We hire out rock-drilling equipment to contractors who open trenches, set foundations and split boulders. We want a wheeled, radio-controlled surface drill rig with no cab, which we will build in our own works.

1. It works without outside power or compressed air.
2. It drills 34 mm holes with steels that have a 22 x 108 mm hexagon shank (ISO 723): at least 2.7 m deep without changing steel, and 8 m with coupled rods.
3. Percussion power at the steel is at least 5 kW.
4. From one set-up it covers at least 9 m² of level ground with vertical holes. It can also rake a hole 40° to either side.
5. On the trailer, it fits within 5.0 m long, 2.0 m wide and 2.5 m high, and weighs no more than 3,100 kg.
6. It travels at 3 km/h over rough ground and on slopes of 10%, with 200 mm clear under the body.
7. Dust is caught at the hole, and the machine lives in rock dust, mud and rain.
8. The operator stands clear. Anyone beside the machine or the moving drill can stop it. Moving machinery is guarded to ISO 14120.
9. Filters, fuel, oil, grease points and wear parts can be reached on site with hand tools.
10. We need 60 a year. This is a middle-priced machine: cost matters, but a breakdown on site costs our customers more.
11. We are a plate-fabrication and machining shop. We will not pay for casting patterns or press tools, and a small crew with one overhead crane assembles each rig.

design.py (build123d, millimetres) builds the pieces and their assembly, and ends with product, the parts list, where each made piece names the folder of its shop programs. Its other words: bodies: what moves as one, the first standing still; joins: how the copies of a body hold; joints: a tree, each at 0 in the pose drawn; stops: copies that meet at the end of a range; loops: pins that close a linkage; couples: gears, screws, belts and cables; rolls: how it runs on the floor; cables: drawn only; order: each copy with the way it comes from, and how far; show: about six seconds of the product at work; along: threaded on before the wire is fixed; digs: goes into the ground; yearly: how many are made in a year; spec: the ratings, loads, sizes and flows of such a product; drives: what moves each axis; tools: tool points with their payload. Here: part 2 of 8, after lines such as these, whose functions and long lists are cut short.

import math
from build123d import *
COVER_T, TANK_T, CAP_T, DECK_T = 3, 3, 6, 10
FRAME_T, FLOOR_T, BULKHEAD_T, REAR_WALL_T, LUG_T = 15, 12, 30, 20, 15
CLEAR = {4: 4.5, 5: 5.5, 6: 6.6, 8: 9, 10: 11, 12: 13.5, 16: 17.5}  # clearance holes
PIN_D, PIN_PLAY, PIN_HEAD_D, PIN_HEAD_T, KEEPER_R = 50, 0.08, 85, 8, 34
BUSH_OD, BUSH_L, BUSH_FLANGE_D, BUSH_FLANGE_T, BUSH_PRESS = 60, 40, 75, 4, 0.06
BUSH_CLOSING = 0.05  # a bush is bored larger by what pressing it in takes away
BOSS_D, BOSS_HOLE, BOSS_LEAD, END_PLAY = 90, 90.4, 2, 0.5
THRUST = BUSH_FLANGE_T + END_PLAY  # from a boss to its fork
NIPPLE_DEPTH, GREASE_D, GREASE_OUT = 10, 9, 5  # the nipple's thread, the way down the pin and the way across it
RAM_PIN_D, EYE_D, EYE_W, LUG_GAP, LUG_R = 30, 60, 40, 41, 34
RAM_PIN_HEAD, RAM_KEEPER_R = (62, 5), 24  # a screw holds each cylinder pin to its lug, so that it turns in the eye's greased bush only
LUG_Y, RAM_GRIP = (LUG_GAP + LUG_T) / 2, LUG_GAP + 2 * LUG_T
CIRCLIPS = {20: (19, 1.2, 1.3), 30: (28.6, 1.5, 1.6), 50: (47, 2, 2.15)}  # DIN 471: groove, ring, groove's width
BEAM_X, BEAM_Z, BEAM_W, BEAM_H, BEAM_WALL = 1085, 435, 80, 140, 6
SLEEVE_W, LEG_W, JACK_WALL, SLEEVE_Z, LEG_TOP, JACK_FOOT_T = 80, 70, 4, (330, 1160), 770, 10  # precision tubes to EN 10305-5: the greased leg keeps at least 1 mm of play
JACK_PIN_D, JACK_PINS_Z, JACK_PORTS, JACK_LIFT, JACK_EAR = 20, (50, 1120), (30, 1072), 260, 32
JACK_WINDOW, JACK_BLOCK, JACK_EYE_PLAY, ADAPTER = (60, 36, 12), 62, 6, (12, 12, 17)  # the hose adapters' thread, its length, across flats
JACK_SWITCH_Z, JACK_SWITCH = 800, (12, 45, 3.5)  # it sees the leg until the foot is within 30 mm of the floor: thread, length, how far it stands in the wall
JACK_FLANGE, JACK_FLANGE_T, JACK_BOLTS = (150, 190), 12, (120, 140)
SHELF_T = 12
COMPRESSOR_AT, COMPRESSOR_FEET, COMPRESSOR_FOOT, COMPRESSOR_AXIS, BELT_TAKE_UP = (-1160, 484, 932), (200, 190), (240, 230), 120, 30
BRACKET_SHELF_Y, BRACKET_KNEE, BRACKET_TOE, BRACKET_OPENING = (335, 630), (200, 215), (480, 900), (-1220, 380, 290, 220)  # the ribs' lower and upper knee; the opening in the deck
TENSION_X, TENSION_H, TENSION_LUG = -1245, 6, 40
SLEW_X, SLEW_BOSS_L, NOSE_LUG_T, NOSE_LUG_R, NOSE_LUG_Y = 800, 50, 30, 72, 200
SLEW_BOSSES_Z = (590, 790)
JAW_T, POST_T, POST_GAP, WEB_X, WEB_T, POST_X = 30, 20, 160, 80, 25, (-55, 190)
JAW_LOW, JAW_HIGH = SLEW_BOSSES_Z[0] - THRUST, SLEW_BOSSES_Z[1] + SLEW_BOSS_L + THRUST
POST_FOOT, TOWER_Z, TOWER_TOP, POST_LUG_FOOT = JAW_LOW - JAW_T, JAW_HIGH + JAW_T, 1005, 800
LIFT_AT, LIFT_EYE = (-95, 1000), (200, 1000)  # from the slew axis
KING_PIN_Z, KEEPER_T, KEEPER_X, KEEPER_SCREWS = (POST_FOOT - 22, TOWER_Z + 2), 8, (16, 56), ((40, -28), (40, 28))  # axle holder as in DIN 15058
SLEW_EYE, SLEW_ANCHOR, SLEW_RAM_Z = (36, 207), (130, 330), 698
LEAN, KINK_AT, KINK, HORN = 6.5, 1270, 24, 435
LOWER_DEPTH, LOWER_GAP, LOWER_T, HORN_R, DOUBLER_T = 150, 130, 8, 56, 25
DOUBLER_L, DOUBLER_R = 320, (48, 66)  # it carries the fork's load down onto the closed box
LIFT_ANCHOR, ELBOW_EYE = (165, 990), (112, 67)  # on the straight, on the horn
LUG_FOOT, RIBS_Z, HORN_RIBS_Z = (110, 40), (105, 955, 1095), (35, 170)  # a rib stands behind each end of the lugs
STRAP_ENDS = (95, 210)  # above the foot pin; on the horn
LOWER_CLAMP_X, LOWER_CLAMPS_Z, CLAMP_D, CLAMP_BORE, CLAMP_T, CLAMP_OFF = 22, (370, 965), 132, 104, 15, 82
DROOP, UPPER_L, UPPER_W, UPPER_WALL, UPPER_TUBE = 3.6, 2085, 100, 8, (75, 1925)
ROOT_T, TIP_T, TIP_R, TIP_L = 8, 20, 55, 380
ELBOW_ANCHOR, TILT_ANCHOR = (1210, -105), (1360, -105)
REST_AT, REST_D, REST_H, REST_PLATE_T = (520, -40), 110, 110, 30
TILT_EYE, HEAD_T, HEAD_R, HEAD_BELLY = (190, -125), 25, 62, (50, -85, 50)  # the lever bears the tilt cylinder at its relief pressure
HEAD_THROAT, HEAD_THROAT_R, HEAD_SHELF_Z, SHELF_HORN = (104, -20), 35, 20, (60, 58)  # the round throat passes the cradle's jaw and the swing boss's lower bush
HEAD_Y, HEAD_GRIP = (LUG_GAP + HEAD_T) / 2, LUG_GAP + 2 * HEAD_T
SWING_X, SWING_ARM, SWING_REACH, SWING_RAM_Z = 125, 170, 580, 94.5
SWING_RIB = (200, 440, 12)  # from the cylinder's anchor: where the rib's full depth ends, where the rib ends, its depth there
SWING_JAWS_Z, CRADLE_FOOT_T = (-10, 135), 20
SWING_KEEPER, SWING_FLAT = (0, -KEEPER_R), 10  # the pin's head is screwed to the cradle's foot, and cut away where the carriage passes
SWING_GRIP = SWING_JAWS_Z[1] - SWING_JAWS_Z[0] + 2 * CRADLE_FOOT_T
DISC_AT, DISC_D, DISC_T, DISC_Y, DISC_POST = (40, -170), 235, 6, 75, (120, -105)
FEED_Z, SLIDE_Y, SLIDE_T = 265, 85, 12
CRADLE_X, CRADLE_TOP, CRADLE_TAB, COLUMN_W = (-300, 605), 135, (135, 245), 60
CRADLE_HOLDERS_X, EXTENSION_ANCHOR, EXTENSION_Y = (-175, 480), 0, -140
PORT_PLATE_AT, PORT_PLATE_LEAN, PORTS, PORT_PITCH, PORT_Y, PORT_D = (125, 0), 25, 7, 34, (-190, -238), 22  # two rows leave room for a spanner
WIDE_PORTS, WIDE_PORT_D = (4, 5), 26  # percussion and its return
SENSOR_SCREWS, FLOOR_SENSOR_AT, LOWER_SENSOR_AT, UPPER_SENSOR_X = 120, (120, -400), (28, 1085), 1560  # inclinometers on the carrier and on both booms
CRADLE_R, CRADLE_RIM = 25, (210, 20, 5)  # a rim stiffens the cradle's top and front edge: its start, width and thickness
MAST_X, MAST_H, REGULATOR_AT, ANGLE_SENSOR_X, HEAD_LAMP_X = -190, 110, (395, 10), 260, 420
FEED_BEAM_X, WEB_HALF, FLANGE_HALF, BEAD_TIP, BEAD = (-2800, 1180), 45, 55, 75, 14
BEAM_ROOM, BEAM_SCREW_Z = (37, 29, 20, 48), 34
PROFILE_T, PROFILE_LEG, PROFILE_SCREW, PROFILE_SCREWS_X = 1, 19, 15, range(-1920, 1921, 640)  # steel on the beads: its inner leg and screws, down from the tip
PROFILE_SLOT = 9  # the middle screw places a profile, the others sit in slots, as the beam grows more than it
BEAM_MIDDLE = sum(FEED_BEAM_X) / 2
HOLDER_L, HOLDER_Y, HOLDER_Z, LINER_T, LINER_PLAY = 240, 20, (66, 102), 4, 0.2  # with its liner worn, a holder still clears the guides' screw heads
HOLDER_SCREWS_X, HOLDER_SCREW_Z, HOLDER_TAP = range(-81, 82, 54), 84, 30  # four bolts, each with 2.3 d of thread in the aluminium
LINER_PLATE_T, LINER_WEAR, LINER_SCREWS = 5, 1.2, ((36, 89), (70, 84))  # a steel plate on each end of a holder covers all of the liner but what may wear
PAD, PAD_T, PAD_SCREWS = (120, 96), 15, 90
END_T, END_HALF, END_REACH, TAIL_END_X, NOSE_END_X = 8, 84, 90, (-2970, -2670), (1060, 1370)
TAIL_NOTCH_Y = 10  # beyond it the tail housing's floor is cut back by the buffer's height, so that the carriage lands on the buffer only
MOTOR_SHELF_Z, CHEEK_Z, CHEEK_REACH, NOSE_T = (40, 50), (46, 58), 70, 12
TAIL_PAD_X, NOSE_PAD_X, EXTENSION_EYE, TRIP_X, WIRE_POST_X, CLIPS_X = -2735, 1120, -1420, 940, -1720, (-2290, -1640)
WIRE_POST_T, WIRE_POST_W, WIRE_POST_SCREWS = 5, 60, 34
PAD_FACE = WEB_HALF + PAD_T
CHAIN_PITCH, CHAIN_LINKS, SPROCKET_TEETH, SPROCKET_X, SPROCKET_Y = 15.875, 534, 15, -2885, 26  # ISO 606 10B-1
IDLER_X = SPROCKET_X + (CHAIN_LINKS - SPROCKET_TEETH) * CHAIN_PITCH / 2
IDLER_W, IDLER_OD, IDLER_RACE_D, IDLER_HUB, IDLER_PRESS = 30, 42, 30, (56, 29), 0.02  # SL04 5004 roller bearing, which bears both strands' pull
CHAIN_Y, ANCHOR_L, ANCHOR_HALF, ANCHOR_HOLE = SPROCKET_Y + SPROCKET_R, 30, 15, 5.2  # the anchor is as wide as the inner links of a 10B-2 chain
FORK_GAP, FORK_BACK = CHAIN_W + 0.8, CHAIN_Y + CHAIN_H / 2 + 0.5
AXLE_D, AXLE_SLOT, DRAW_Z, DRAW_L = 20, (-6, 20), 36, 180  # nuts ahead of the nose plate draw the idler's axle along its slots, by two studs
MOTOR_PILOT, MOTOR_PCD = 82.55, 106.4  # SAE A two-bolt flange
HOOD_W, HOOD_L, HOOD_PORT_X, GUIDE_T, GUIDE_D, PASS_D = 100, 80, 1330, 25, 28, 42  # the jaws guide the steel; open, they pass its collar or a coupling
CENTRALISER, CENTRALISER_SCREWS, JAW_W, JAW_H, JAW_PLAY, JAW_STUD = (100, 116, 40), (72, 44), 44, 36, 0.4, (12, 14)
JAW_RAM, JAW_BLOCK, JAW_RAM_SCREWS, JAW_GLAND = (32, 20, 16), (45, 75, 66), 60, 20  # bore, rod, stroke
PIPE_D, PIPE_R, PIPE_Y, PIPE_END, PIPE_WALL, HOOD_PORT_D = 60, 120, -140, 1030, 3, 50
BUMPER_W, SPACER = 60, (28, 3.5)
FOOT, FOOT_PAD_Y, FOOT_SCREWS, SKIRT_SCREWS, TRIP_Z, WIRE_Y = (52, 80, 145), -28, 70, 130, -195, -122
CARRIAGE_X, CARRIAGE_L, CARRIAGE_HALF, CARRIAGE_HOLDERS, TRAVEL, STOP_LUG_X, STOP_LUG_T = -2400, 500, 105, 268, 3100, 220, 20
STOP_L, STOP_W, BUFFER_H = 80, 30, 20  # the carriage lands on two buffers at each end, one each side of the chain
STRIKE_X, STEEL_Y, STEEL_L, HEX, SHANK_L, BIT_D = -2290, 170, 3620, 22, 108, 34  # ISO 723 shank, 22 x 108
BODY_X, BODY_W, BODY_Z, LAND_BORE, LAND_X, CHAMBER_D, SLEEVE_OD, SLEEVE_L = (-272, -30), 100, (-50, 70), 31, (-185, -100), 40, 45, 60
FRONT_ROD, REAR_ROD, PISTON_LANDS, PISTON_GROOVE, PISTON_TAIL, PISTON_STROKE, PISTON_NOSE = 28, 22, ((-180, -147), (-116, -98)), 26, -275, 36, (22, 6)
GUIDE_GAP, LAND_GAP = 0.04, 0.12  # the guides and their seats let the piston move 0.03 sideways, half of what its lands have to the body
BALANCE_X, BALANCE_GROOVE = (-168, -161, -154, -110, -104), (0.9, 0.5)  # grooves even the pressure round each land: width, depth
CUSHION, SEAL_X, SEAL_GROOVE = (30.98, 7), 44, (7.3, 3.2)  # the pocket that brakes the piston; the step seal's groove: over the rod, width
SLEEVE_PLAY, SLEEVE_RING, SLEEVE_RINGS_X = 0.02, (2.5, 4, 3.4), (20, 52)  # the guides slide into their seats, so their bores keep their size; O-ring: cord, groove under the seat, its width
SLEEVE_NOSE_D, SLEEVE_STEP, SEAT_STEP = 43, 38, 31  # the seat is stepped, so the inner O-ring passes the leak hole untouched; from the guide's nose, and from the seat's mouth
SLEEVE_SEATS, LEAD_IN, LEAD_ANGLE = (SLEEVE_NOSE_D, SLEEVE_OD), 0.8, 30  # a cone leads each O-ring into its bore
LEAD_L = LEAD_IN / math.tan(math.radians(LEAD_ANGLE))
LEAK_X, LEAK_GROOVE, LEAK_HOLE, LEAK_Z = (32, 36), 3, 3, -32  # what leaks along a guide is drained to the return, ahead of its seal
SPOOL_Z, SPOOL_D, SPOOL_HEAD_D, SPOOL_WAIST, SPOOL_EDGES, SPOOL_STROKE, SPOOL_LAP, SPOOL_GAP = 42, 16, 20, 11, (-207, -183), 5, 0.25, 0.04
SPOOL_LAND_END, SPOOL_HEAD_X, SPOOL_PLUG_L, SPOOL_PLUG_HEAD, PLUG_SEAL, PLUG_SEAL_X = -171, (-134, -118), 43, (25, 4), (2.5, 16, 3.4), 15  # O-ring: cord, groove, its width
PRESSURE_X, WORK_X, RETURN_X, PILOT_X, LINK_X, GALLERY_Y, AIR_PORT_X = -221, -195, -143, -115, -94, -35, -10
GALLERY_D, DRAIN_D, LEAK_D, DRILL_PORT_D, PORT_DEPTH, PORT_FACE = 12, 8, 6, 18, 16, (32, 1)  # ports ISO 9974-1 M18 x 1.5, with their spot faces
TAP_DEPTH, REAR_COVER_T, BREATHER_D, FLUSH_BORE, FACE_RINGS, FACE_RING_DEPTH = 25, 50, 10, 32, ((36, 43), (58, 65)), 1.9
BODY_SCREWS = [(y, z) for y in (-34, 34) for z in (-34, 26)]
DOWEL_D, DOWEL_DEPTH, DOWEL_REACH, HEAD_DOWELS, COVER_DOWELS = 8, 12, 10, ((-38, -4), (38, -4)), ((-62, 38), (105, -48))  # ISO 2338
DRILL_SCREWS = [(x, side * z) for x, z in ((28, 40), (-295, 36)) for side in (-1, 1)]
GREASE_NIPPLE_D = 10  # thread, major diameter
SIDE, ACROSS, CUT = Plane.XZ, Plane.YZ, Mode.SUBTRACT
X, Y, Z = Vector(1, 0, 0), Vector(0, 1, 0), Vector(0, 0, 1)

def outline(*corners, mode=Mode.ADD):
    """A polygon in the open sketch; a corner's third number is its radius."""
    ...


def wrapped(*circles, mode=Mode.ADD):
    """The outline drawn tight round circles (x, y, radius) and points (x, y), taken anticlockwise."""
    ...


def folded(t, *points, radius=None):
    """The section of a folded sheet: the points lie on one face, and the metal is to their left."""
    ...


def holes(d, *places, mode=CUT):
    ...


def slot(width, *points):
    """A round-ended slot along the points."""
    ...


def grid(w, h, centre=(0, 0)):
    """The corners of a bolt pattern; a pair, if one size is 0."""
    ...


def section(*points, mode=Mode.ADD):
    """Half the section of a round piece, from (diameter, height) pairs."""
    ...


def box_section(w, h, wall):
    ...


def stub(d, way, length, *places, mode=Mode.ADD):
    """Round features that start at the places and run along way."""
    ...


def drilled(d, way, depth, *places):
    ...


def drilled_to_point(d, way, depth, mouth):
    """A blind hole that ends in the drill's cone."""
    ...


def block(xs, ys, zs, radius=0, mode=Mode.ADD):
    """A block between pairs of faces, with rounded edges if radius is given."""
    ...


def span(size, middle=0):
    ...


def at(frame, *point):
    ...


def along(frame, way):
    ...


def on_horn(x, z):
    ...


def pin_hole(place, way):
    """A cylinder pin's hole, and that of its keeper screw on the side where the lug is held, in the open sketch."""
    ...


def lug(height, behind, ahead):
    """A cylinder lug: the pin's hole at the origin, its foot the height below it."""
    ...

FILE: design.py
def make_compressor_shelf():
    (near, far), half = BRACKET_SHELF_Y, COMPRESSOR_FOOT[0] / 2
    with BuildPart() as shelf:
        with BuildSketch():
            outline((-half, near, 10), (half, near, 10), (half, far, 15), (-half, far, 15))
            for x, y in grid(*COMPRESSOR_FEET, (0, COMPRESSOR_AT[1])):
                slot(CLEAR[10], (x, y - BELT_TAKE_UP), (x, y + BELT_TAKE_UP))
        extrude(amount=-SHELF_T)
    return shelf.part


def make_tension_lug():
    with BuildPart() as lug:
        with BuildSketch(SIDE):
            RectangleRounded(TENSION_LUG, TENSION_LUG, 6)
            holes(10, (0, 0))
        extrude(amount=LUG_T)
    return lug.part


# Jacks

def jack_tube(width, low, high, pin_z):
    with BuildPart() as tube:
        with BuildSketch(Plane.XY.offset(low)):
            box_section(width, width, JACK_WALL)
        extrude(amount=high - low)
        drilled(JACK_PIN_D, X, width, (-width / 2, 0, pin_z))
    return tube.part


def make_jack_sleeve():
    """A socket spanner reaches the cylinder's two ports through the window."""
    with BuildPart() as sleeve:
        add(jack_tube(SLEEVE_W, *SLEEVE_Z, JACK_PINS_Z[1]))
        with BuildSketch(SIDE.offset(-SLEEVE_W / 2)):
            with Locations((0, JACK_PORTS[1])):
                RectangleRounded(*JACK_WINDOW)
        extrude(amount=2 * JACK_WALL, mode=CUT)
        drilled(JACK_SWITCH[0], -Y, JACK_WALL, (0, SLEEVE_W / 2, JACK_SWITCH_Z))
    return sleeve.part


def make_jack_leg():
    return jack_tube(LEG_W, JACK_FOOT_T, LEG_TOP, JACK_PINS_Z[0])


def make_jack_foot():
    with BuildPart() as foot:
        with BuildSketch():
            RectangleRounded(SLEEVE_W, SLEEVE_W, 10)
            holes(14, (0, 0))  # drain
        extrude(amount=JACK_FOOT_T)
    return foot.part


def make_jack_cap():
    half = SLEEVE_W / 2 + 8
    with BuildPart() as cap:
        with BuildSketch(ACROSS):
            folded(JACK_WALL, (-half, JACK_EAR), (-half, 0), (half, 0), (half, JACK_EAR))
        extrude(amount=SLEEVE_W / 2 - 1, both=True)
    return cap.part


def make_jack_flange():
    with BuildPart() as flange:
        with BuildSketch(SIDE):
            RectangleRounded(*JACK_FLANGE, 12)
            holes(CLEAR[12], *grid(*JACK_BOLTS))
        extrude(amount=-JACK_FLANGE_T)
    return flange.part


# Pins, bosses and bushes

def grease_way(mouth, way, outlet):
    """From a nipple at one end of a pin, along it and out on both sides, in the open part"""
    drilled(GREASE_NIPPLE_D, way * Z, NIPPLE_DEPTH, (0, 0, mouth))
    drilled_to_point(GREASE_D, way * Z, abs(outlet - mouth) + 4, (0, 0, mouth))
    drilled(GREASE_OUT, Y, PIN_D, (0, -PIN_D / 2, outlet))


def clip_end(d, grip):
    return -grip - END_PLAY - CIRCLIPS[d][2] - 5


def clip_pin(d, grip, head_d, head_t):
    """A headed pin with a groove for a DIN 471 circlip."""
    groove, _, width = CIRCLIPS[d]
    shank, start, end = d - PIN_PLAY, -grip - END_PLAY, clip_end(d, grip)
    with BuildPart() as pin:
        with BuildSketch(SIDE):
            section((0, head_t), (head_d - 2, head_t), (head_d, head_t - 1), (head_d, 0), (shank, 0), (shank, start), (groove, start), (groove, start - width),
                    (shank, start - width), (shank, end + 1), (shank - 2, end), (0, end))
        revolve(axis=Axis.Z)
    return pin.part


GREASE_WAYS = {  # the nipple's end, the way in, and the outlet between the bushes or in one
    "Boom pin": [(PIN_HEAD_T, -1, -85)], "Tilt pin": [(PIN_HEAD_T, -1, -TIP_T - UPPER_W / 2)], "Swing pin": [(clip_end(PIN_D, SWING_GRIP), 1, -SWING_GRIP / 2 - 12)],
    "Cylinder pin": [(RAM_PIN_HEAD[1], -1, -RAM_GRIP / 2)], "Lever pin": [(RAM_PIN_HEAD[1], -1, -HEAD_GRIP / 2)],
    "King pin": [(KING_PIN_Z[0], 1, SLEW_BOSSES_Z[0] + BUSH_L / 2), (KING_PIN_Z[1], -1, SLEW_BOSSES_Z[1] + SLEW_BOSS_L - BUSH_L / 2)]}


def eye_pin(grip, grease):
    with BuildPart() as pin:
        add(clip_pin(RAM_PIN_D, grip, *RAM_PIN_HEAD))
        drilled(CLEAR[6], Z, RAM_PIN_HEAD[1], (0, RAM_KEEPER_R, 0))
        grease_way(*grease)
    return pin.part


def make_cylinder_pin():
    return eye_pin(RAM_GRIP, *GREASE_WAYS["Cylinder pin"])


def make_lever_pin():
    return eye_pin(HEAD_GRIP, *GREASE_WAYS["Lever pin"])


def make_sleeve_pin():
    return clip_pin(JACK_PIN_D, SLEEVE_W, 26, 4)


def make_leg_pin():
    return clip_pin(JACK_PIN_D, LEG_W, 26, 4)


def make_swing_pin():
    with BuildPart() as pin:
        add(clip_pin(PIN_D, SWING_GRIP, PIN_HEAD_D, PIN_HEAD_T))
        block(span(PIN_HEAD_D), (SWING_FLAT, PIN_HEAD_D), (-END_PLAY, PIN_HEAD_T), mode=CUT)
        drilled(CLEAR[8], Z, PIN_HEAD_T, SWING_KEEPER)
        grease_way(*GREASE_WAYS["Swing pin"][0])
    return pin.part


def keeper_pin(length, grease):
    """A pivot pin whose head is screwed to the fork, so that it turns in the bushes only."""
    shank = PIN_D - PIN_PLAY
    with BuildPart() as pin:
        with BuildSketch(SIDE):
            section((0, PIN_HEAD_T), (PIN_HEAD_D - 2, PIN_HEAD_T), (PIN_HEAD_D, PIN_HEAD_T - 1), (PIN_HEAD_D, 0), (shank, 0), (shank, 2 - length), (shank - 4, -length), (0, -length))
        revolve(axis=Axis.Z)
        drilled(CLEAR[8], Z, PIN_HEAD_T, (KEEPER_R, 0, 0))
        grease_way(*grease)
    return pin.part


def make_boom_pin():
    return keeper_pin(POST_GAP + 2 * POST_T + 2, *GREASE_WAYS["Boom pin"])


def make_tilt_pin():
    return keeper_pin(UPPER_W + 2 * TIP_T + 2, *GREASE_WAYS["Tilt pin"])


def make_king_pin():
    low, high = KING_PIN_Z
    with BuildPart() as pin:
        stub(PIN_D - PIN_PLAY, Z, high - low, (0, 0, low))
        block((KEEPER_X[0] - END_PLAY, PIN_D), span(PIN_D), span(KEEPER_T + END_PLAY, POST_FOOT - KEEPER_T / 2), mode=CUT)
        for way in GREASE_WAYS["King pin"]:
            grease_way(*way)
    return pin.part


def make_keeper_plate():
    with BuildPart() as plate:
        with BuildSketch():
            with Locations((sum(KEEPER_X) / 2, 0)):
                RectangleRounded(KEEPER_X[1] - KEEPER_X[0], 90, 6)
            holes(CLEAR[8], *KEEPER_SCREWS)
        extrude(amount=-KEEPER_T)
    return plate.part


def boss(length):
    """A thick tube with a seat for the bushes, centred on its length."""
    with BuildPart() as tube:
        Cylinder(BOSS_D / 2, length)
        chamfer(tube.edges().filter_by(GeomType.CIRCLE), 1)
        Cylinder(BUSH_OD / 2, length, mode=CUT)
        chamfer(tube.edges().filter_by(GeomType.CIRCLE).group_by(SortBy.RADIUS)[0], BOSS_LEAD)
    return tube.part


def make_slew_boss():
    return boss(SLEW_BOSS_L)


def make_lift_boss():
    return boss(POST_GAP - 2 * THRUST)


def make_elbow_boss():
    return boss(LOWER_GAP - 2 * THRUST)


def make_tilt_boss():
    return boss(UPPER_W - 2 * THRUST)


def make_swing_boss():
    return boss(SWING_JAWS_Z[1] - SWING_JAWS_Z[0] - 2 * THRUST)


def flanged_bush(bore, seat, length, flange_d):
    bore, outside = bore + BUSH_CLOSING, seat + BUSH_PRESS
    with BuildPart() as bush:
        with BuildSketch(SIDE):
            section((bore + 2, BUSH_FLANGE_T), (flange_d, BUSH_FLANGE_T), (flange_d, 0), (outside, 0), (outside, 1 - length), (outside - 2, -length),
                    (bore, -length), (bore, BUSH_FLANGE_T - 1))
        revolve(axis=Axis.Z)
    return bush.part


def make_pivot_bush():
    return flanged_bush(PIN_D, BUSH_OD, BUSH_L, BUSH_FLANGE_D)


# Slew post

def make_post_jaw():
    with BuildPart() as jaw:
        with BuildSketch():
            outline((POST_X[0], -POST_GAP / 2), (WEB_X, -POST_GAP / 2), (WEB_X, POST_GAP / 2), (POST_X[0], POST_GAP / 2))
            holes(PIN_D, (0, 0))
            holes(8, *KEEPER_SCREWS)
        extrude(amount=JAW_T / 2, both=True)
    return jaw.part


def make_post_web():
    with BuildPart() as web:
        with BuildSketch(ACROSS):
            outline((-POST_GAP / 2, POST_FOOT), (POST_GAP / 2, POST_FOOT), (POST_GAP / 2, TOWER_TOP), (-POST_GAP / 2, TOWER_TOP))
        extrude(amount=WEB_T)
    return web.part


def make_post_side():
    """A C round the frame's nose, from the lower jaw up to the boom's pivot."""
    (back, front), neck = POST_X, TOWER_Z + 10
    with BuildPart() as plate:
        with BuildSketch(SIDE):
            outline((back, POST_FOOT), (WEB_X + WEB_T + 25, POST_FOOT, 20), (front, JAW_LOW + 90, 60), (front, neck), (back, neck), (back, JAW_HIGH),
                    (WEB_X, JAW_HIGH, 12), (WEB_X, JAW_LOW, 12), (back, JAW_LOW))
            wrapped((back, neck), (front, neck), (WEB_X + 10, TOWER_TOP, 40), (*LIFT_AT, 68))
            holes(PIN_D, LIFT_AT)
            holes(8, (LIFT_AT[0] + KEEPER_R, LIFT_AT[1]))
        extrude(amount=POST_T / 2, both=True)
    return plate.part


def make_post_lug():
    with BuildPart() as plate:
        with BuildSketch(SIDE):
            wrapped((WEB_X + WEB_T, POST_LUG_FOOT), (*LIFT_EYE, LUG_R + 6), (WEB_X + WEB_T, TOWER_TOP))
            pin_hole(LIFT_EYE, (-1, 0))
        extrude(amount=LUG_T / 2, both=True)
    return plate.part


def make_slew_arm():
    with BuildPart() as arm:
        with BuildSketch():
            wrapped((WEB_X, 10 - POST_GAP / 2), (WEB_X, POST_GAP / 2 + POST_T), (*SLEW_EYE, LUG_R), (0, 0, BOSS_D / 2))
            holes(PIN_D + 2, (0, 0))
            pin_hole(SLEW_EYE, (0, -1))
        extrude(amount=LUG_T / 2, both=True)
    return arm.part


# Lower boom

KINK_SET = LOWER_DEPTH / 2 * math.tan(math.radians(KINK / 2))


def make_lower_boom_side():
    half = LOWER_DEPTH / 2
    with BuildPart() as plate:
        with BuildSketch(SIDE):
            wrapped((0, 0, half), (half, KINK_AT - KINK_SET), on_horn(half, STRAP_ENDS[1]), (*on_horn(0, HORN), HORN_R), on_horn(-half, STRAP_ENDS[1]), (0, KINK_AT, half))
            holes(BOSS_HOLE, (0, 0))
            holes(PIN_D + 2, on_horn(0, HORN))
        extrude(amount=LOWER_T / 2, both=True)
    return plate.part


def boom_strap(side):
    """The front (1) or back (-1) wall between the lower boom's sides."""
    half = side * LOWER_DEPTH / 2
    with BuildPart() as strap:
        with BuildSketch(SIDE):
            folded(LOWER_T, *[(half, STRAP_ENDS[0]), (half, KINK_AT - side * KINK_SET), on_horn(half, STRAP_ENDS[1])][::side], radius=20 if side > 0 else LOWER_DEPTH / 2 - LOWER_T)
        extrude(amount=LOWER_GAP / 2, both=True)
    return strap.part


def make_lower_boom_front():
    return boom_strap(1)


def make_lower_boom_back():
    with BuildPart() as strap:
        add(boom_strap(-1))
        drilled(6, X, LOWER_T, *[(-LOWER_DEPTH / 2, y, z) for y, z in grid(0, SENSOR_SCREWS, LOWER_SENSOR_AT)])
    return strap.part


def make_boom_rib():
    with BuildPart() as rib:
        with BuildSketch():
            Rectangle(LOWER_DEPTH - 2 * LOWER_T, LOWER_GAP)
            holes(20, (0, 0))  # drain
        extrude(amount=LOWER_T / 2, both=True)
    return rib.part


def make_elbow_doubler():
    with BuildPart() as plate:
        with BuildSketch():
            wrapped((0, 0, DOUBLER_R[0]), (DOUBLER_L, 0, DOUBLER_R[1]))
            holes(PIN_D, (0, 0))
            holes(8, (KEEPER_R, 0))
        extrude(amount=DOUBLER_T)
    return plate.part


def make_lift_lug():
    return lug(LIFT_ANCHOR[0] - LOWER_DEPTH / 2, *LUG_FOOT)


def make_elbow_lug():
    return lug(ELBOW_EYE[0] - LOWER_DEPTH / 2, *LUG_FOOT)


def hose_ring(d, bore, height):
    with BuildPart() as clamp:
        with BuildSketch():
            wrapped((0, 0, d / 2), (-28, -height), (28, -height))
            holes(bore, (0, 0))
        extrude(amount=CLAMP_T / 2, both=True)
    return clamp.part


def make_hose_clamp():
    return hose_ring(CLAMP_D, CLAMP_BORE, CLAMP_OFF)


# Upper boom

def make_upper_boom_tube():
    with BuildPart() as tube:
        with BuildSketch(ACROSS.offset(UPPER_TUBE[0])):
            box_section(UPPER_W, UPPER_W, UPPER_WALL)
        extrude(amount=UPPER_TUBE[1] - UPPER_TUBE[0])
        drilled(6, -Y, UPPER_WALL, *[(x, UPPER_W / 2, 0) for x in span(SENSOR_SCREWS, UPPER_SENSOR_X)])
    return tube.part


def make_boom_cap():
    with BuildPart() as cap:
        with BuildSketch(ACROSS):
            RectangleRounded(UPPER_W - 6, UPPER_W - 6, 13)
            holes(8.5, (0, 0))  # vent
        extrude(amount=CAP_T)
    return cap.part


def make_root_cheek():
    with BuildPart() as cheek:
        with BuildSketch(SIDE):
            wrapped((0, 0, 58), (130, -50, 40), (400, 0, 30), (170, 30, 40))
            holes(BOSS_HOLE, (0, 0))
        extrude(amount=ROOT_T / 2, both=True)
    return cheek.part


def make_tip_cheek():
    """It is as deep as the tube where it leaves it, for the swing cylinder twists the fork."""
    root = UPPER_TUBE[1] - UPPER_L
    with BuildPart() as cheek:
        with BuildSketch(SIDE):
            wrapped((0, 0, TIP_R), (root, UPPER_W / 2), (-TIP_L, 0, 28), (root, -UPPER_W / 2))
            holes(PIN_D, (0, 0))
            holes(8, (KEEPER_R, 0))
        extrude(amount=TIP_T / 2, both=True)
    return cheek.part


def make_twin_lug():
    with BuildPart() as plate:
        with BuildSketch(SIDE):
            wrapped((*ELBOW_ANCHOR, LUG_R), (*TILT_ANCHOR, LUG_R), (TILT_ANCHOR[0] + 55, -UPPER_W / 2), (ELBOW_ANCHOR[0] - 55, -UPPER_W / 2))
            for place in (ELBOW_ANCHOR, TILT_ANCHOR):
                pin_hole(place, (0, 1))
        extrude(amount=LUG_T / 2, both=True)
    return plate.part


def make_rest_plate():
    with BuildPart() as plate:
        with BuildSketch():
            RectangleRounded(REST_D + 70, REST_D, 15)
            holes(16, (0, 0))
        extrude(amount=REST_PLATE_T)
    return plate.part


# Head

def make_head_side():
    """Its front edge lies against the swing boss, and a weld fills the V between them from top to bottom."""
    front, top, (throat, middle) = SWING_X - math.sqrt(BOSS_D ** 2 - LUG_GAP ** 2) / 2, SWING_RAM_Z + RAM_GRIP / 2, HEAD_THROAT
    low = middle - HEAD_THROAT_R
    with BuildPart() as plate:
        with BuildSketch(SIDE):
            wrapped((0, 0, HEAD_R), HEAD_BELLY, (*TILT_EYE, LUG_R + 2), (TILT_EYE[0] - 20, low), (front, top), (SHELF_HORN[0], top))
            outline((throat, low), (TILT_EYE[0], low), (TILT_EYE[0], top), (front, top), (front, middle), mode=CUT)
            holes(2 * HEAD_THROAT_R, HEAD_THROAT)
            holes(BOSS_HOLE, (0, 0))
            pin_hole(TILT_EYE, (-1, 0))
        extrude(amount=HEAD_T / 2, both=True)
    return plate.part


def head_shelf(arm):
    """A collar on the swing boss, whose two horns are welded along the head's sides."""
    back, half, notch = SHELF_HORN[0] - SWING_X, SHELF_HORN[1], HEAD_GRIP / 2
    with BuildPart() as shelf:
        with BuildSketch():
            wrapped((back, -half), (0, 0, 62), (back, half))
            if arm:
                wrapped((0, 0, 62), (0, arm, LUG_R))
                pin_hole((0, arm), (0, -1))
            holes(BOSS_HOLE, (0, 0))
            outline((back, -notch), (0, -notch), (0, notch), (back, notch), mode=CUT)
        extrude(amount=LUG_T / 2, both=True)
    return shelf.part


def make_swing_arm():
    return head_shelf(SWING_ARM)


def make_head_shelf():
    return head_shelf(0)


def make_hose_shield():
    with BuildPart() as disc:
        with BuildSketch(SIDE):
            holes(DISC_D, DISC_AT, mode=Mode.ADD)
        extrude(amount=-DISC_T)
    return disc.part


def make_shield_post():
    with BuildPart() as post:
        stub(30, Z, DISC_Y - HEAD_GRIP / 2, (0, 0, 0))
    return post.part


# Cradle

def holder_screws(*middles):
    return [(x + u, z) for x in middles for u in HOLDER_SCREWS_X for z in span(2 * HOLDER_SCREW_Z)]


def make_cradle_side():
    foot, jaw = SWING_JAWS_Z[1] - FEED_Z, SWING_JAWS_Z[0] - CRADLE_FOOT_T - FEED_Z
    with BuildPart() as plate:
        with BuildSketch(SIDE):
            outline((CRADLE_X[0], foot), (CRADLE_TAB[0], foot, 20), (CRADLE_TAB[0], jaw), (CRADLE_TAB[1], jaw), (CRADLE_TAB[1], foot),
                    (CRADLE_TAB[1] + 60, -CARRIAGE_HALF), (CRADLE_X[1], -CARRIAGE_HALF, 12), (CRADLE_X[1], CRADLE_TOP, CRADLE_R), (CRADLE_X[0], CRADLE_TOP, CRADLE_R))
            holes(CLEAR[10], *holder_screws(*CRADLE_HOLDERS_X))
            holes(8, *grid(0, 60, REGULATOR_AT), (HEAD_LAMP_X + 60, -75))
        extrude(amount=SLIDE_T)
    return plate.part


def make_cradle_rim():
    start, width, t = CRADLE_RIM
    with BuildPart() as rim:
        with BuildSketch(SIDE):
            folded(t, (CRADLE_X[1], 12 - CARRIAGE_HALF), (CRADLE_X[1], CRADLE_TOP), (start, CRADLE_TOP), radius=CRADLE_R - t)
        extrude(amount=width)
    return rim.part


def make_cradle_top():
    with BuildPart() as plate:
        with BuildSketch():
            outline((CRADLE_X[0] + CRADLE_R, -SLIDE_Y), (CRADLE_X[1] - CRADLE_R, -SLIDE_Y), (CRADLE_X[1] - CRADLE_R, 0, 15), (CRADLE_X[0] + CRADLE_R, 0, 15))
            holes(6, *grid(SENSOR_SCREWS, 0, (ANGLE_SENSOR_X, -SLIDE_Y / 2)))
        extrude(amount=-SLIDE_T)
    return plate.part


def make_cradle_foot():
    tail = SWING_X - SWING_REACH - 60
    with BuildPart() as plate:
        with BuildSketch():
            outline((tail, -40, 15), (CRADLE_X[0], -SLIDE_Y), (CRADLE_TAB[1], -SLIDE_Y), (CRADLE_TAB[1], 60, 40), (tail, 60, 10))
            holes(PIN_D, (SWING_X, 0))
            holes(8, Vector(SWING_X, 0) + SWING_KEEPER)
        extrude(amount=CRADLE_FOOT_T)
    return plate.part


def make_cradle_jaw():
    with BuildPart() as plate:
        with BuildSketch():
            wrapped((SWING_X, 0, 48), (CRADLE_TAB[0], -SLIDE_Y), (CRADLE_TAB[1], -SLIDE_Y), (CRADLE_TAB[1], -10))
            holes(PIN_D, (SWING_X, 0))
        extrude(amount=-CRADLE_FOOT_T)
    return plate.part


def make_cradle_column():
    with BuildPart() as tube:
        with BuildSketch(Plane.XY.offset(SWING_JAWS_Z[0])):
            box_section(COLUMN_W, COLUMN_W, BEAM_WALL)
        extrude(amount=SWING_JAWS_Z[1] - SWING_JAWS_Z[0])
    return tube.part


def make_swing_post():
    """It carries the swing cylinder's lugs, and runs on under the foot as a rib, well past the start of the cradle's side."""
    low, top, (knee, end, toe) = SWING_RAM_Z - RAM_GRIP / 2, SWING_JAWS_Z[1], SWING_RIB
    with BuildPart() as plate:
        with BuildSketch(SIDE):
            outline((-55, low), (knee, low, 200), (end, top - toe), (end, top), (-55, top))
        extrude(amount=CRADLE_FOOT_T)
    return plate.part


def make_swing_lug():
    return lug(SWING_ARM - 55, 50, 50)


def make_extension_lug():
    return lug(-EXTENSION_Y - SLIDE_Y - SLIDE_T, 55, 55)


def port_places():
    return [(PORT_Y[k % 2], (k - (PORTS - 1) / 2) * PORT_PITCH) for k in range(PORTS)]

def make_port_plate():
    half, edge = PORTS * PORT_PITCH / 2 + 8, PORT_Y[1] - 28
    with BuildPart() as plate:
        with BuildSketch(ACROSS):
            outline((-SLIDE_Y - SLIDE_T, -half), (-SLIDE_Y - SLIDE_T, half), (edge, half, 15), (edge, -half, 15))
            for k, place in enumerate(port_places()):
                holes((WIDE_PORT_D if k in WIDE_PORTS else PORT_D) + 0.5, place)
        extrude(amount=CAP_T / 2, both=True)
    return plate.part


def make_hose_mast():
    return hose_ring(104, 84, MAST_H)


def v_groove(offset, foot):
    """Three corners of a groove that stands off the beam's bead, from the height foot upward."""
    tip = BEAD_TIP + offset * math.sqrt(2)
    return (WEB_HALF - tip + foot, foot), (WEB_HALF, tip), (WEB_HALF + tip - foot, foot)


def holder_outline(offset=LINER_PLAY + LINER_T):
    return [(HOLDER_Y, HOLDER_Z[0]), *v_groove(offset, HOLDER_Z[0]), (SLIDE_Y, HOLDER_Z[0]), (SLIDE_Y, HOLDER_Z[1]), (HOLDER_Y + 10, HOLDER_Z[1]), (HOLDER_Y, HOLDER_Z[1] - 10)]


def liner_outline():
    return [*v_groove(LINER_PLAY, HOLDER_Z[0]), *reversed(v_groove(LINER_PLAY + LINER_T, HOLDER_Z[0]))]


def make_slide_holder():
    with BuildPart() as holder:
        with BuildSketch(ACROSS):
            outline(*holder_outline())
        extrude(amount=HOLDER_L / 2, both=True)
        drilled(10, -Y, HOLDER_TAP, *[(x, SLIDE_Y, HOLDER_SCREW_Z) for x in HOLDER_SCREWS_X])
        for way in (-1, 1):
            drilled(8, -way * X, 22, *[(way * HOLDER_L / 2, y, z) for y, z in LINER_SCREWS])
    return holder.part


def make_slide_liner():
    with BuildPart() as liner:
        with BuildSketch(ACROSS):
            outline(*liner_outline())
        extrude(amount=HOLDER_L / 2, both=True)
    return liner.part


def make_liner_plate():
    with BuildPart() as plate:
        with BuildSketch(ACROSS):
            outline(*holder_outline(LINER_PLAY + LINER_WEAR))
            holes(CLEAR[8], *LINER_SCREWS)
        extrude(amount=LINER_PLATE_T / 2, both=True)
    return plate.part


# Feed

def mirrored(quarter):
    """A whole outline from its first quadrant."""
    half = [*quarter, *[(-y, z) for y, z in reversed(quarter)]]
    return [*half, *[(-y, -z) for y, z in half]]


def feed_outline():
    """A box with a square bead on each corner, smaller than the guide by its steel profile."""
    shoulder, neck, crest, bead = BEAD_TIP - BEAD, FLANGE_HALF - 2, 2.4, BEAD - PROFILE_T * math.sqrt(2)
    return mirrored([(WEB_HALF, neck), (WEB_HALF + bead - shoulder + neck, neck), (WEB_HALF + bead, shoulder),
                     *[(y, shoulder + bead - crest / 2) for y in reversed(span(crest, WEB_HALF))], (WEB_HALF - bead - shoulder + FLANGE_HALF, FLANGE_HALF)])


def feed_room():
    wide, narrow, low, high = BEAM_ROOM
    return mirrored([(wide, low - 8), (narrow, low), (narrow, high)])


def pad_screws(x=0):
    return grid(PAD_SCREWS, 2 * BEAM_SCREW_Z, (x, 0))


def stop_places():
    reach = STOP_LUG_X + STOP_LUG_T / 2 + BUFFER_H + STOP_L / 2
    return CARRIAGE_X - reach, CARRIAGE_X + TRAVEL + reach


BEAD_TURNS = {(1, 1): Rot(0, 0, 0), (1, -1): Rot(0, 180, 0), (-1, 1): Rot(0, 0, 180), (-1, -1): Rot(180, 0, 0)}
PROFILE_PLACES, PROFILE_WAY = [Pos(BEAM_MIDDLE, 0, 0) * BEAD_TURNS[y, z] for z in (-1, 1) for y in (-1, 1)], (Z - Y).normalized()


def profile_screws():
    return [Vector(x, WEB_HALF - PROFILE_SCREW, BEAD_TIP - PROFILE_SCREW) for x in PROFILE_SCREWS_X]


def make_feed_beam():
    with BuildPart() as beam:
        with BuildSketch(ACROSS.offset(FEED_BEAM_X[0])):
            outline(*feed_outline())
            outline(*feed_room(), mode=CUT)
        extrude(amount=FEED_BEAM_X[1] - FEED_BEAM_X[0])
        near = [*[place for x in (TAIL_PAD_X, EXTENSION_EYE, TRIP_X, NOSE_PAD_X) for place in pad_screws(x)], *[(x, -BEAM_SCREW_Z) for x in CLIPS_X], *grid(WIRE_POST_SCREWS, 0, (WIRE_POST_X, BEAM_SCREW_Z))]
        drilled(10, Y, WEB_HALF - BEAM_ROOM[1], *[(x, -WEB_HALF, z) for x, z in near])
        drilled(10, -Y, WEB_HALF - BEAM_ROOM[1], *[(x, WEB_HALF, z) for stop in stop_places() for x, z in grid(30, 2 * BEAM_SCREW_Z, (stop, 0))])
        for place in PROFILE_PLACES:
            drilled(4, along(place, -PROFILE_WAY), 11, *[at(place, screw - PROFILE_WAY * PROFILE_T) for screw in profile_screws()])
    return beam.part


def make_guide_profile():
    """The running faces of one bead; it is screwed on below the slides."""
    with BuildPart() as profile:
        with BuildSketch(ACROSS):
            folded(PROFILE_T, (WEB_HALF + BEAD, BEAD_TIP - BEAD), (WEB_HALF, BEAD_TIP), (WEB_HALF - PROFILE_LEG, BEAD_TIP - PROFILE_LEG))
        extrude(amount=(FEED_BEAM_X[1] - FEED_BEAM_X[0]) / 2, both=True)
        drilled(CLEAR[4], -PROFILE_WAY, PROFILE_T, *[screw for screw in profile_screws() if not screw.X])
        with BuildSketch(*[Plane(screw, X, PROFILE_WAY) for screw in profile_screws() if screw.X]):
            SlotOverall(PROFILE_SLOT, CLEAR[4])
        extrude(amount=-PROFILE_T, mode=CUT)
    return profile.part


def make_beam_pad():
    with BuildPart() as pad:
        with BuildSketch(SIDE):
            RectangleRounded(*PAD, 8)
            holes(CLEAR[10], *pad_screws())
        extrude(amount=PAD_T)
    return pad.part


def make_tail_housing():
    back, front = -PAD_FACE - END_T, TAIL_END_X[1]
    with BuildPart() as housing:
        with BuildSketch(ACROSS.offset(TAIL_END_X[0])):
            folded(END_T, (back, CHEEK_Z[1]), (back, -END_HALF), (END_REACH, -END_HALF))
        extrude(amount=front - TAIL_END_X[0])
        with BuildSketch(Plane.XY.offset(-END_HALF)):
            outline((front, TAIL_NOTCH_Y), (front, END_REACH), (front - BUFFER_H, END_REACH), (front - BUFFER_H, TAIL_NOTCH_Y, 5))
        extrude(amount=END_T, mode=CUT)
        drilled(CLEAR[10], Y, END_T, *[(x, back, z) for x, z in pad_screws(TAIL_PAD_X)])
    return housing.part


def make_motor_shelf():
    """It butts on the beam's end, which takes the chain's pull."""
    with BuildPart() as shelf:
        with BuildSketch(Plane.XY.offset(MOTOR_SHELF_Z[0])):
            outline((TAIL_END_X[0], -PAD_FACE), (FEED_BEAM_X[0], -PAD_FACE), (FEED_BEAM_X[0], END_REACH, 20), (TAIL_END_X[0], END_REACH, 40))
            holes(MOTOR_PILOT + 0.45, (SPROCKET_X, SPROCKET_Y))
            holes(CLEAR[12], *grid(MOTOR_PCD, 0, (SPROCKET_X, SPROCKET_Y)))
        extrude(amount=MOTOR_SHELF_Z[1] - MOTOR_SHELF_Z[0])
    return shelf.part


def make_tail_bumper():
    with BuildPart() as tube:
        with BuildSketch(ACROSS):
            box_section(BUMPER_W, BUMPER_W, JACK_WALL)
        extrude(amount=-105)
    return tube.part


def make_nose_web():
    (start, end), half, gap = NOSE_END_X, CHEEK_Z[1], PIPE_D / 2 + 7
    with BuildPart() as web:
        with BuildSketch(SIDE.offset(PAD_FACE)):
            outline((start, -half, 10), (end, -half), (end, -gap), (end - 105, -gap, 15), (end - 105, gap, 15), (end, gap), (end, half), (start, half, 10))  # forked round the suction pipe
            holes(CLEAR[10], *pad_screws(NOSE_PAD_X))
        extrude(amount=NOSE_T)
    return web.part


def make_nose_cheek():
    """It butts on the beam's end, which takes the foot's thrust and the chain's pull."""
    with BuildPart() as cheek:
        with BuildSketch():
            outline((FEED_BEAM_X[1], -PAD_FACE), (NOSE_END_X[1], -PAD_FACE), (NOSE_END_X[1], CHEEK_REACH), (FEED_BEAM_X[1], CHEEK_REACH, 10))
            slot(AXLE_D + 0.5, *[(IDLER_X + shift, SPROCKET_Y) for shift in AXLE_SLOT])
        extrude(amount=NOSE_T / 2, both=True)
    return cheek.part


def make_idler_axle():
    with BuildPart() as axle:
        Cylinder(AXLE_D / 2, 2 * CHEEK_Z[1] + 4)
        drilled(10, -X, AXLE_D, *[(AXLE_D / 2, 0, z) for z in span(2 * DRAW_Z)])
    return axle.part


def make_idler_sprocket():
    (hub, length), seat = IDLER_HUB, IDLER_OD - IDLER_PRESS
    with BuildPart() as sprocket:
        sprocket_teeth()
        Cylinder(hub / 2, length)
        with BuildSketch(SIDE):
            section((0, length / 2), (seat + 1, length / 2), (seat, length / 2 - 0.5), (seat, -length / 2), (0, -length / 2))
        revolve(axis=Axis.Z, mode=CUT)
    return sprocket.part


def spacer(d, wall, length):
    with BuildPart() as tube:
        with BuildSketch():
            Circle(d / 2)
            Circle(d / 2 - wall, mode=CUT)
        extrude(amount=length)
    return tube.part


def make_idler_spacer():
    return spacer(*SPACER, DRAW_Z - CLEAR[10] / 2 - IDLER_W / 2)


def make_nose_plate():
    with BuildPart() as plate:
        with BuildSketch(ACROSS):
            wrapped((-PAD_FACE - NOSE_T, FOOT[2] / 2), (-PAD_FACE - NOSE_T, -FOOT[2] / 2), (STEEL_Y, 0, END_HALF))
            holes(70, (STEEL_Y, 0))
            holes(10, *grid(0, FOOT_SCREWS, (FOOT_PAD_Y, 0)))
            holes(CLEAR[10], *grid(0, 2 * DRAW_Z, (SPROCKET_Y, 0)))
            holes(8, *grid(0, SKIRT_SCREWS, (STEEL_Y, 0)))
        extrude(amount=NOSE_T)
    return plate.part


def make_suction_head():
    with BuildPart() as tube:
        with BuildSketch(ACROSS):
            box_section(HOOD_W, HOOD_W, JACK_WALL)
        extrude(amount=HOOD_L / 2, both=True)
        drilled(HOOD_PORT_D, Y, JACK_WALL, (0, -HOOD_W / 2, 0))
    return tube.part


def make_guide_plate():
    with BuildPart() as plate:
        with BuildSketch(ACROSS):
            RectangleRounded(HOOD_W + 12, HOOD_W + 12, 12)
            holes(PASS_D, (0, 0))
            holes(10, *grid(*CENTRALISER_SCREWS))
        extrude(amount=-NOSE_T)
    return plate.part


JAW_X = -(GUIDE_T + JAW_PLAY) / 2


def make_centraliser_housing():
    """The jaws slide in its channel, which the guide plate closes; a cylinder stands on each end."""
    width, height, thick = CENTRALISER
    with BuildPart() as housing:
        block((-thick, 0), span(width), span(height))
        block((2 * JAW_X, 0), span(JAW_W + JAW_PLAY), span(height), mode=CUT)
        drilled(PASS_D, -X, thick, (0, 0, 0))
        drilled(CLEAR[10], -X, thick, *[(0, y, z) for y, z in grid(*CENTRALISER_SCREWS)])
        for side in (-1, 1):
            drilled(8, -side * Z, 20, *[(JAW_X, y, side * height / 2) for y in span(JAW_RAM_SCREWS)])
    return housing.part


def make_centraliser_jaw():
    with BuildPart() as jaw:
        with BuildSketch(ACROSS):
            outline((-JAW_W / 2, 0.5), (JAW_W / 2, 0.5), (JAW_W / 2, JAW_H, 3), (-JAW_W / 2, JAW_H, 3))
            holes(GUIDE_D, (0, 0))
        extrude(amount=GUIDE_T / 2, both=True)
        drilled(JAW_STUD[0], -Z, JAW_STUD[1] + 3, (0, 0, JAW_H))
    return jaw.part


def make_suction_pipe():
    with BuildPart() as pipe:
        with BuildLine() as path:
            FilletPolyline((HOOD_PORT_X, STEEL_Y - HOOD_W / 2), (HOOD_PORT_X, PIPE_Y), (PIPE_END, PIPE_Y), radius=PIPE_R)
        with BuildSketch(Plane(path.line @ 0, z_dir=path.line % 0)):
            Circle(PIPE_D / 2)
            Circle(PIPE_D / 2 - PIPE_WALL, mode=CUT)
        sweep()
    return pipe.part


def make_extension_bracket():
    with BuildPart() as plate:
        with BuildSketch(SIDE):
            RectangleRounded(PAD[0] + 20, 190, 15)
            holes(CLEAR[10], *pad_screws())
        extrude(amount=SLIDE_T)
    return plate.part


def make_bracket_lug():
    return lug(-EXTENSION_Y - PAD_FACE - SLIDE_T, 26, 26)


def make_trip_bracket():
    with BuildPart() as plate:
        with BuildSketch(SIDE):
            outline((-PAD[0] / 2, PAD[1] / 2, 8), (-PAD[0] / 2, TRIP_Z - 25, 8), (PAD[0] / 2, TRIP_Z - 25, 8), (PAD[0] / 2, PAD[1] / 2, 8))
            holes(CLEAR[10], *pad_screws())
            holes(6, *grid(PAD_SCREWS, 0, (0, TRIP_Z + 45)))
        extrude(amount=END_T)
    return plate.part


def make_wire_post():
    face = -WEB_HALF - WIRE_POST_T
    with BuildPart() as post:
        with BuildSketch(ACROSS):
            folded(WIRE_POST_T, (WIRE_Y, TRIP_Z - 15), (WIRE_Y, -50), (-WEB_HALF, -50), (-WEB_HALF, 50))
        extrude(amount=WIRE_POST_W / 2, both=True)
        drilled(CLEAR[10], Y, WIRE_POST_T, *[(x, face, BEAM_SCREW_Z) for x in span(WIRE_POST_SCREWS)])
        drilled(7, -Y, WIRE_POST_T, (0, WIRE_Y, TRIP_Z))
    return post.part


def make_stop_block():
    with BuildPart() as stop:
        block(span(STOP_L), (0, STOP_W), span(STOP_W))
        drilled(CLEAR[10], Y, STOP_W, *[(x, 0, 0) for x in span(30)])
        drilled(8, -X, 14, (STOP_L / 2, STOP_W / 2 + 2, 0))
    return stop.part


def make_carriage_plate():
    with BuildPart() as plate:
        with BuildSketch(SIDE):
            RectangleRounded(CARRIAGE_L, 2 * CARRIAGE_HALF, 15)
            holes(CLEAR[10], *holder_screws(*span(CARRIAGE_HOLDERS)))
            holes(CLEAR[12], *[(x + STRIKE_X - CARRIAGE_X, z) for x, z in DRILL_SCREWS])
        extrude(amount=-SLIDE_T)
    return plate.part


def make_stop_lug():
    with BuildPart() as lug:
        with BuildSketch(ACROSS):
            outline((SLIDE_Y, -52), (SLIDE_Y, -16), (WEB_HALF + 3, -16, 5), (WEB_HALF + 3, -50, 5))
        extrude(amount=STOP_LUG_T / 2, both=True)
    return lug.part


def make_chain_anchor():
    """A fork that takes the chain's two ends; a connecting link goes through all three."""
    tip, back, half = SLIDE_Y - ANCHOR_L, FORK_BACK, FORK_GAP / 2
    with BuildPart() as anchor:
        with BuildSketch(ACROSS):
            outline((SLIDE_Y, -ANCHOR_HALF), (SLIDE_Y, ANCHOR_HALF), (tip, ANCHOR_HALF), (tip, half), (back, half), (back, -half), (tip, -half), (tip, -ANCHOR_HALF))
        extrude(amount=ANCHOR_L / 2, both=True)
        drilled(ANCHOR_HOLE, Z, 2 * ANCHOR_HALF, *[(x, CHAIN_Y, -ANCHOR_HALF) for x in span(CHAIN_PITCH)])
    return anchor.part


# Rock drill

def leak_ways():
    """Where the leak gallery meets the rear guide's groove, the return and the front guide's groove."""
    return BODY_X[0] + SLEEVE_L - sum(LEAK_X) / 2, RETURN_X, BODY_X[1] - SLEEVE_L + sum(LEAK_X) / 2


def cross_drillings():
    """The oil's ways that are drilled across the body: diameter, mouth, way, depth."""
    half, (bottom, top) = BODY_W / 2, BODY_Z
    return [(GALLERY_D, (WORK_X, 0, top), -Z, top),  # from the spool to the rear chamber
            (GALLERY_D, (PILOT_X, 0, top), -Z, top - 8),  # from the piston's bore to the spool's head
            (DRAIN_D, (RETURN_X, 0, top), -Z, top - 8),  # from the piston's groove to the return
            (GALLERY_D, (PRESSURE_X, half, SPOOL_Z), -Y, half - GALLERY_Y + 4),  # from the accumulator past the spool to the gallery
            (GALLERY_D, (RETURN_X, half, SPOOL_Z), -Y, half),  # from the return to its accumulator
            (GALLERY_D, (LINK_X, GALLERY_Y, top), -Z, top + 10), (GALLERY_D, (LINK_X, -half, 0), Y, half),  # from the gallery to the front chamber
            *[(d, (x, 0, bottom), Z, z - bottom) for x in leak_ways() for d, z in ((GALLERY_D, LEAK_Z), (LEAK_D, -10))]]


def oil_ports():
    """Pressure and return, and the accumulator of each: mouth, way, depth."""
    top = BODY_Z[1]
    return [way for x in (PRESSURE_X, RETURN_X) for way in (((x, 0, top), -Z, top - SPOOL_Z), ((x, BODY_W / 2, SPOOL_Z), -Y, PORT_DEPTH))]


def port(mouth, way, depth):
    """A tapped port with its spot face, in the open part."""
    drilled(PORT_FACE[0], way, PORT_FACE[1], mouth)
    drilled(DRILL_PORT_D, way, depth, mouth)


def lead_in(d, mouth, way):
    """The cone at the mouth of a bore, in the open part."""
    add(Solid.make_cone(d / 2 + LEAD_IN, d / 2, LEAD_L, Plane(Vector(mouth), z_dir=way)), mode=CUT)


def seal_bores():
    """Each bore that an O-ring enters: its diameter, its height, and how deep its mouth lies in the body's end."""
    return (SLEEVE_OD, 0, 0), (SLEEVE_NOSE_D, 0, SEAT_STEP), (SPOOL_HEAD_D, SPOOL_Z, SPOOL_PLUG_HEAD[1])


def make_drill_body():
    rear, front = BODY_X
    with BuildPart() as body:
        block(BODY_X, span(BODY_W), BODY_Z)
        for d, y, z in ((LAND_BORE, 0, 0), (SPOOL_D, 0, SPOOL_Z), (GALLERY_D, GALLERY_Y, SPOOL_Z), (GALLERY_D, 0, LEAK_Z)):
            drilled(d, X, front - rear, (rear, y, z))
        for end, way, land, edge in zip(BODY_X, (X, -X), LAND_X, SPOOL_EDGES):
            drilled(SLEEVE_OD, way, SEAT_STEP, (end, 0, 0))
            drilled(SLEEVE_NOSE_D, way, SLEEVE_L, (end, 0, 0))
            drilled(CHAMBER_D, way, abs(land - end), (end, 0, 0))
            drilled(SPOOL_HEAD_D, way, abs(edge - end), (end, 0, SPOOL_Z))
            drilled(SPOOL_PLUG_HEAD[0] + 1, way, SPOOL_PLUG_HEAD[1], (end, 0, SPOOL_Z))
            drilled(10, way, TAP_DEPTH, *[(end, y, z) for y, z in BODY_SCREWS])
            for d, z, depth in seal_bores():
                lead_in(d, Vector(end, 0, z) + way * depth, way)
        for d, mouth, way, depth in cross_drillings():
            drilled_to_point(d, way, depth, mouth)
        for way in oil_ports():
            port(*way)
        drilled(DOWEL_D, -X, DOWEL_DEPTH, *[(front, y, z) for y, z in HEAD_DOWELS])
    return body.part


def guide_sleeve(rod):
    """A stepped cartridge along z from the chamber outward: cushion, guide, leak groove, seal."""
    (nose, outside), (pocket, pocket_l), (_, under, groove_w) = (d - SLEEVE_PLAY for d in SLEEVE_SEATS), CUSHION, SLEEVE_RING
    grooves = [(rod, rod + LEAK_GROOVE, LEAK_X), (rod, rod + SEAL_GROOVE[0], span(SEAL_GROOVE[1], SEAL_X)), *[(d - under, d, span(groove_w, z)) for d, z in zip(SLEEVE_SEATS, SLEEVE_RINGS_X)]]
    with BuildPart() as sleeve:
        with BuildSketch(SIDE):
            section((pocket, 0), (nose - 1, 0), (nose, 0.5), (nose, SLEEVE_STEP), (outside, SLEEVE_STEP + 1), (outside, SLEEVE_L - 0.5), (outside - 1, SLEEVE_L),
                    (rod + 1, SLEEVE_L), (rod, SLEEVE_L - 0.5), (rod, pocket_l), (pocket, pocket_l))
            for inner, outer, (low, high) in grooves:
                section((inner, low), (outer, low), (outer, high), (inner, high), mode=CUT)
        revolve(axis=Axis.Z)
        drilled(LEAK_HOLE, X, SLEEVE_OD, (-SLEEVE_OD / 2, 0, sum(LEAK_X) / 2))
    return sleeve.part


def make_front_sleeve():
    return guide_sleeve(FRONT_ROD)


def make_rear_sleeve():
    return guide_sleeve(REAR_ROD)


def make_piston():
    front, land, rear = FRONT_ROD - GUIDE_GAP, LAND_BORE - LAND_GAP, REAR_ROD - GUIDE_GAP
    (nose, nose_l), ((last, groove_rear), (groove_front, first)) = PISTON_NOSE, PISTON_LANDS
    with BuildPart() as piston:
        with BuildSketch(SIDE):
            section((0, 0), (nose, 0), (front, -nose_l), (front, first), (land, first), (land, groove_front), (PISTON_GROOVE, groove_front), (PISTON_GROOVE, groove_rear),
                    (land, groove_rear), (land, last), (rear, last), (rear, PISTON_TAIL + 1), (rear - 2, PISTON_TAIL), (0, PISTON_TAIL))
            with Locations(*[(land / 2, x) for x in BALANCE_X]):
                Rectangle(2 * BALANCE_GROOVE[1], BALANCE_GROOVE[0], mode=CUT)
        revolve(axis=Axis.Z)
    return piston.part


def spool_waists():
    """With the spool forward: the waist that joins the rear chamber to the return, and the one before the head."""
    rear, front = (edge + SPOOL_STROKE / 2 for edge in SPOOL_EDGES)
    return (rear + SPOOL_LAP, front - SPOOL_LAP), (SPOOL_LAND_END, SPOOL_HEAD_X[0])


def make_spool():
    """Pressure on its small end holds it forward, until the pilot's pressure on its head drives it back."""
    tail, tip, land, head = BODY_X[0] + SPOOL_PLUG_L + SPOOL_STROKE, BODY_X[1] - SPOOL_PLUG_L, SPOOL_D - SPOOL_GAP, SPOOL_HEAD_D - SPOOL_GAP
    (a, b), (c, d) = spool_waists()
    with BuildPart() as spool:
        with BuildSketch(SIDE):
            section((0, tail), (land - 1, tail), (land, tail + 0.5), (land, a), (SPOOL_WAIST, a), (SPOOL_WAIST, b), (land, b), (land, c), (SPOOL_WAIST, c), (SPOOL_WAIST, d),
                    (head, d), (head, SPOOL_HEAD_X[1]), (SPOOL_WAIST, SPOOL_HEAD_X[1]), (SPOOL_WAIST, tip), (0, tip))
        revolve(axis=Axis.Z)
    return spool.part


def make_spool_plug():
    shank, (head, head_t), (low, high) = SPOOL_HEAD_D - SPOOL_GAP, SPOOL_PLUG_HEAD, span(PLUG_SEAL[2], -PLUG_SEAL_X)
    with BuildPart() as plug:
        with BuildSketch(SIDE):
            section((0, 0), (head, 0), (head, -head_t), (shank, -head_t), (shank, high), (PLUG_SEAL[1], high), (PLUG_SEAL[1], low), (shank, low),
                    (shank, 1 - SPOOL_PLUG_L), (shank - 2, -SPOOL_PLUG_L), (0, -SPOOL_PLUG_L))
        revolve(axis=Axis.Z)
    return plug.part
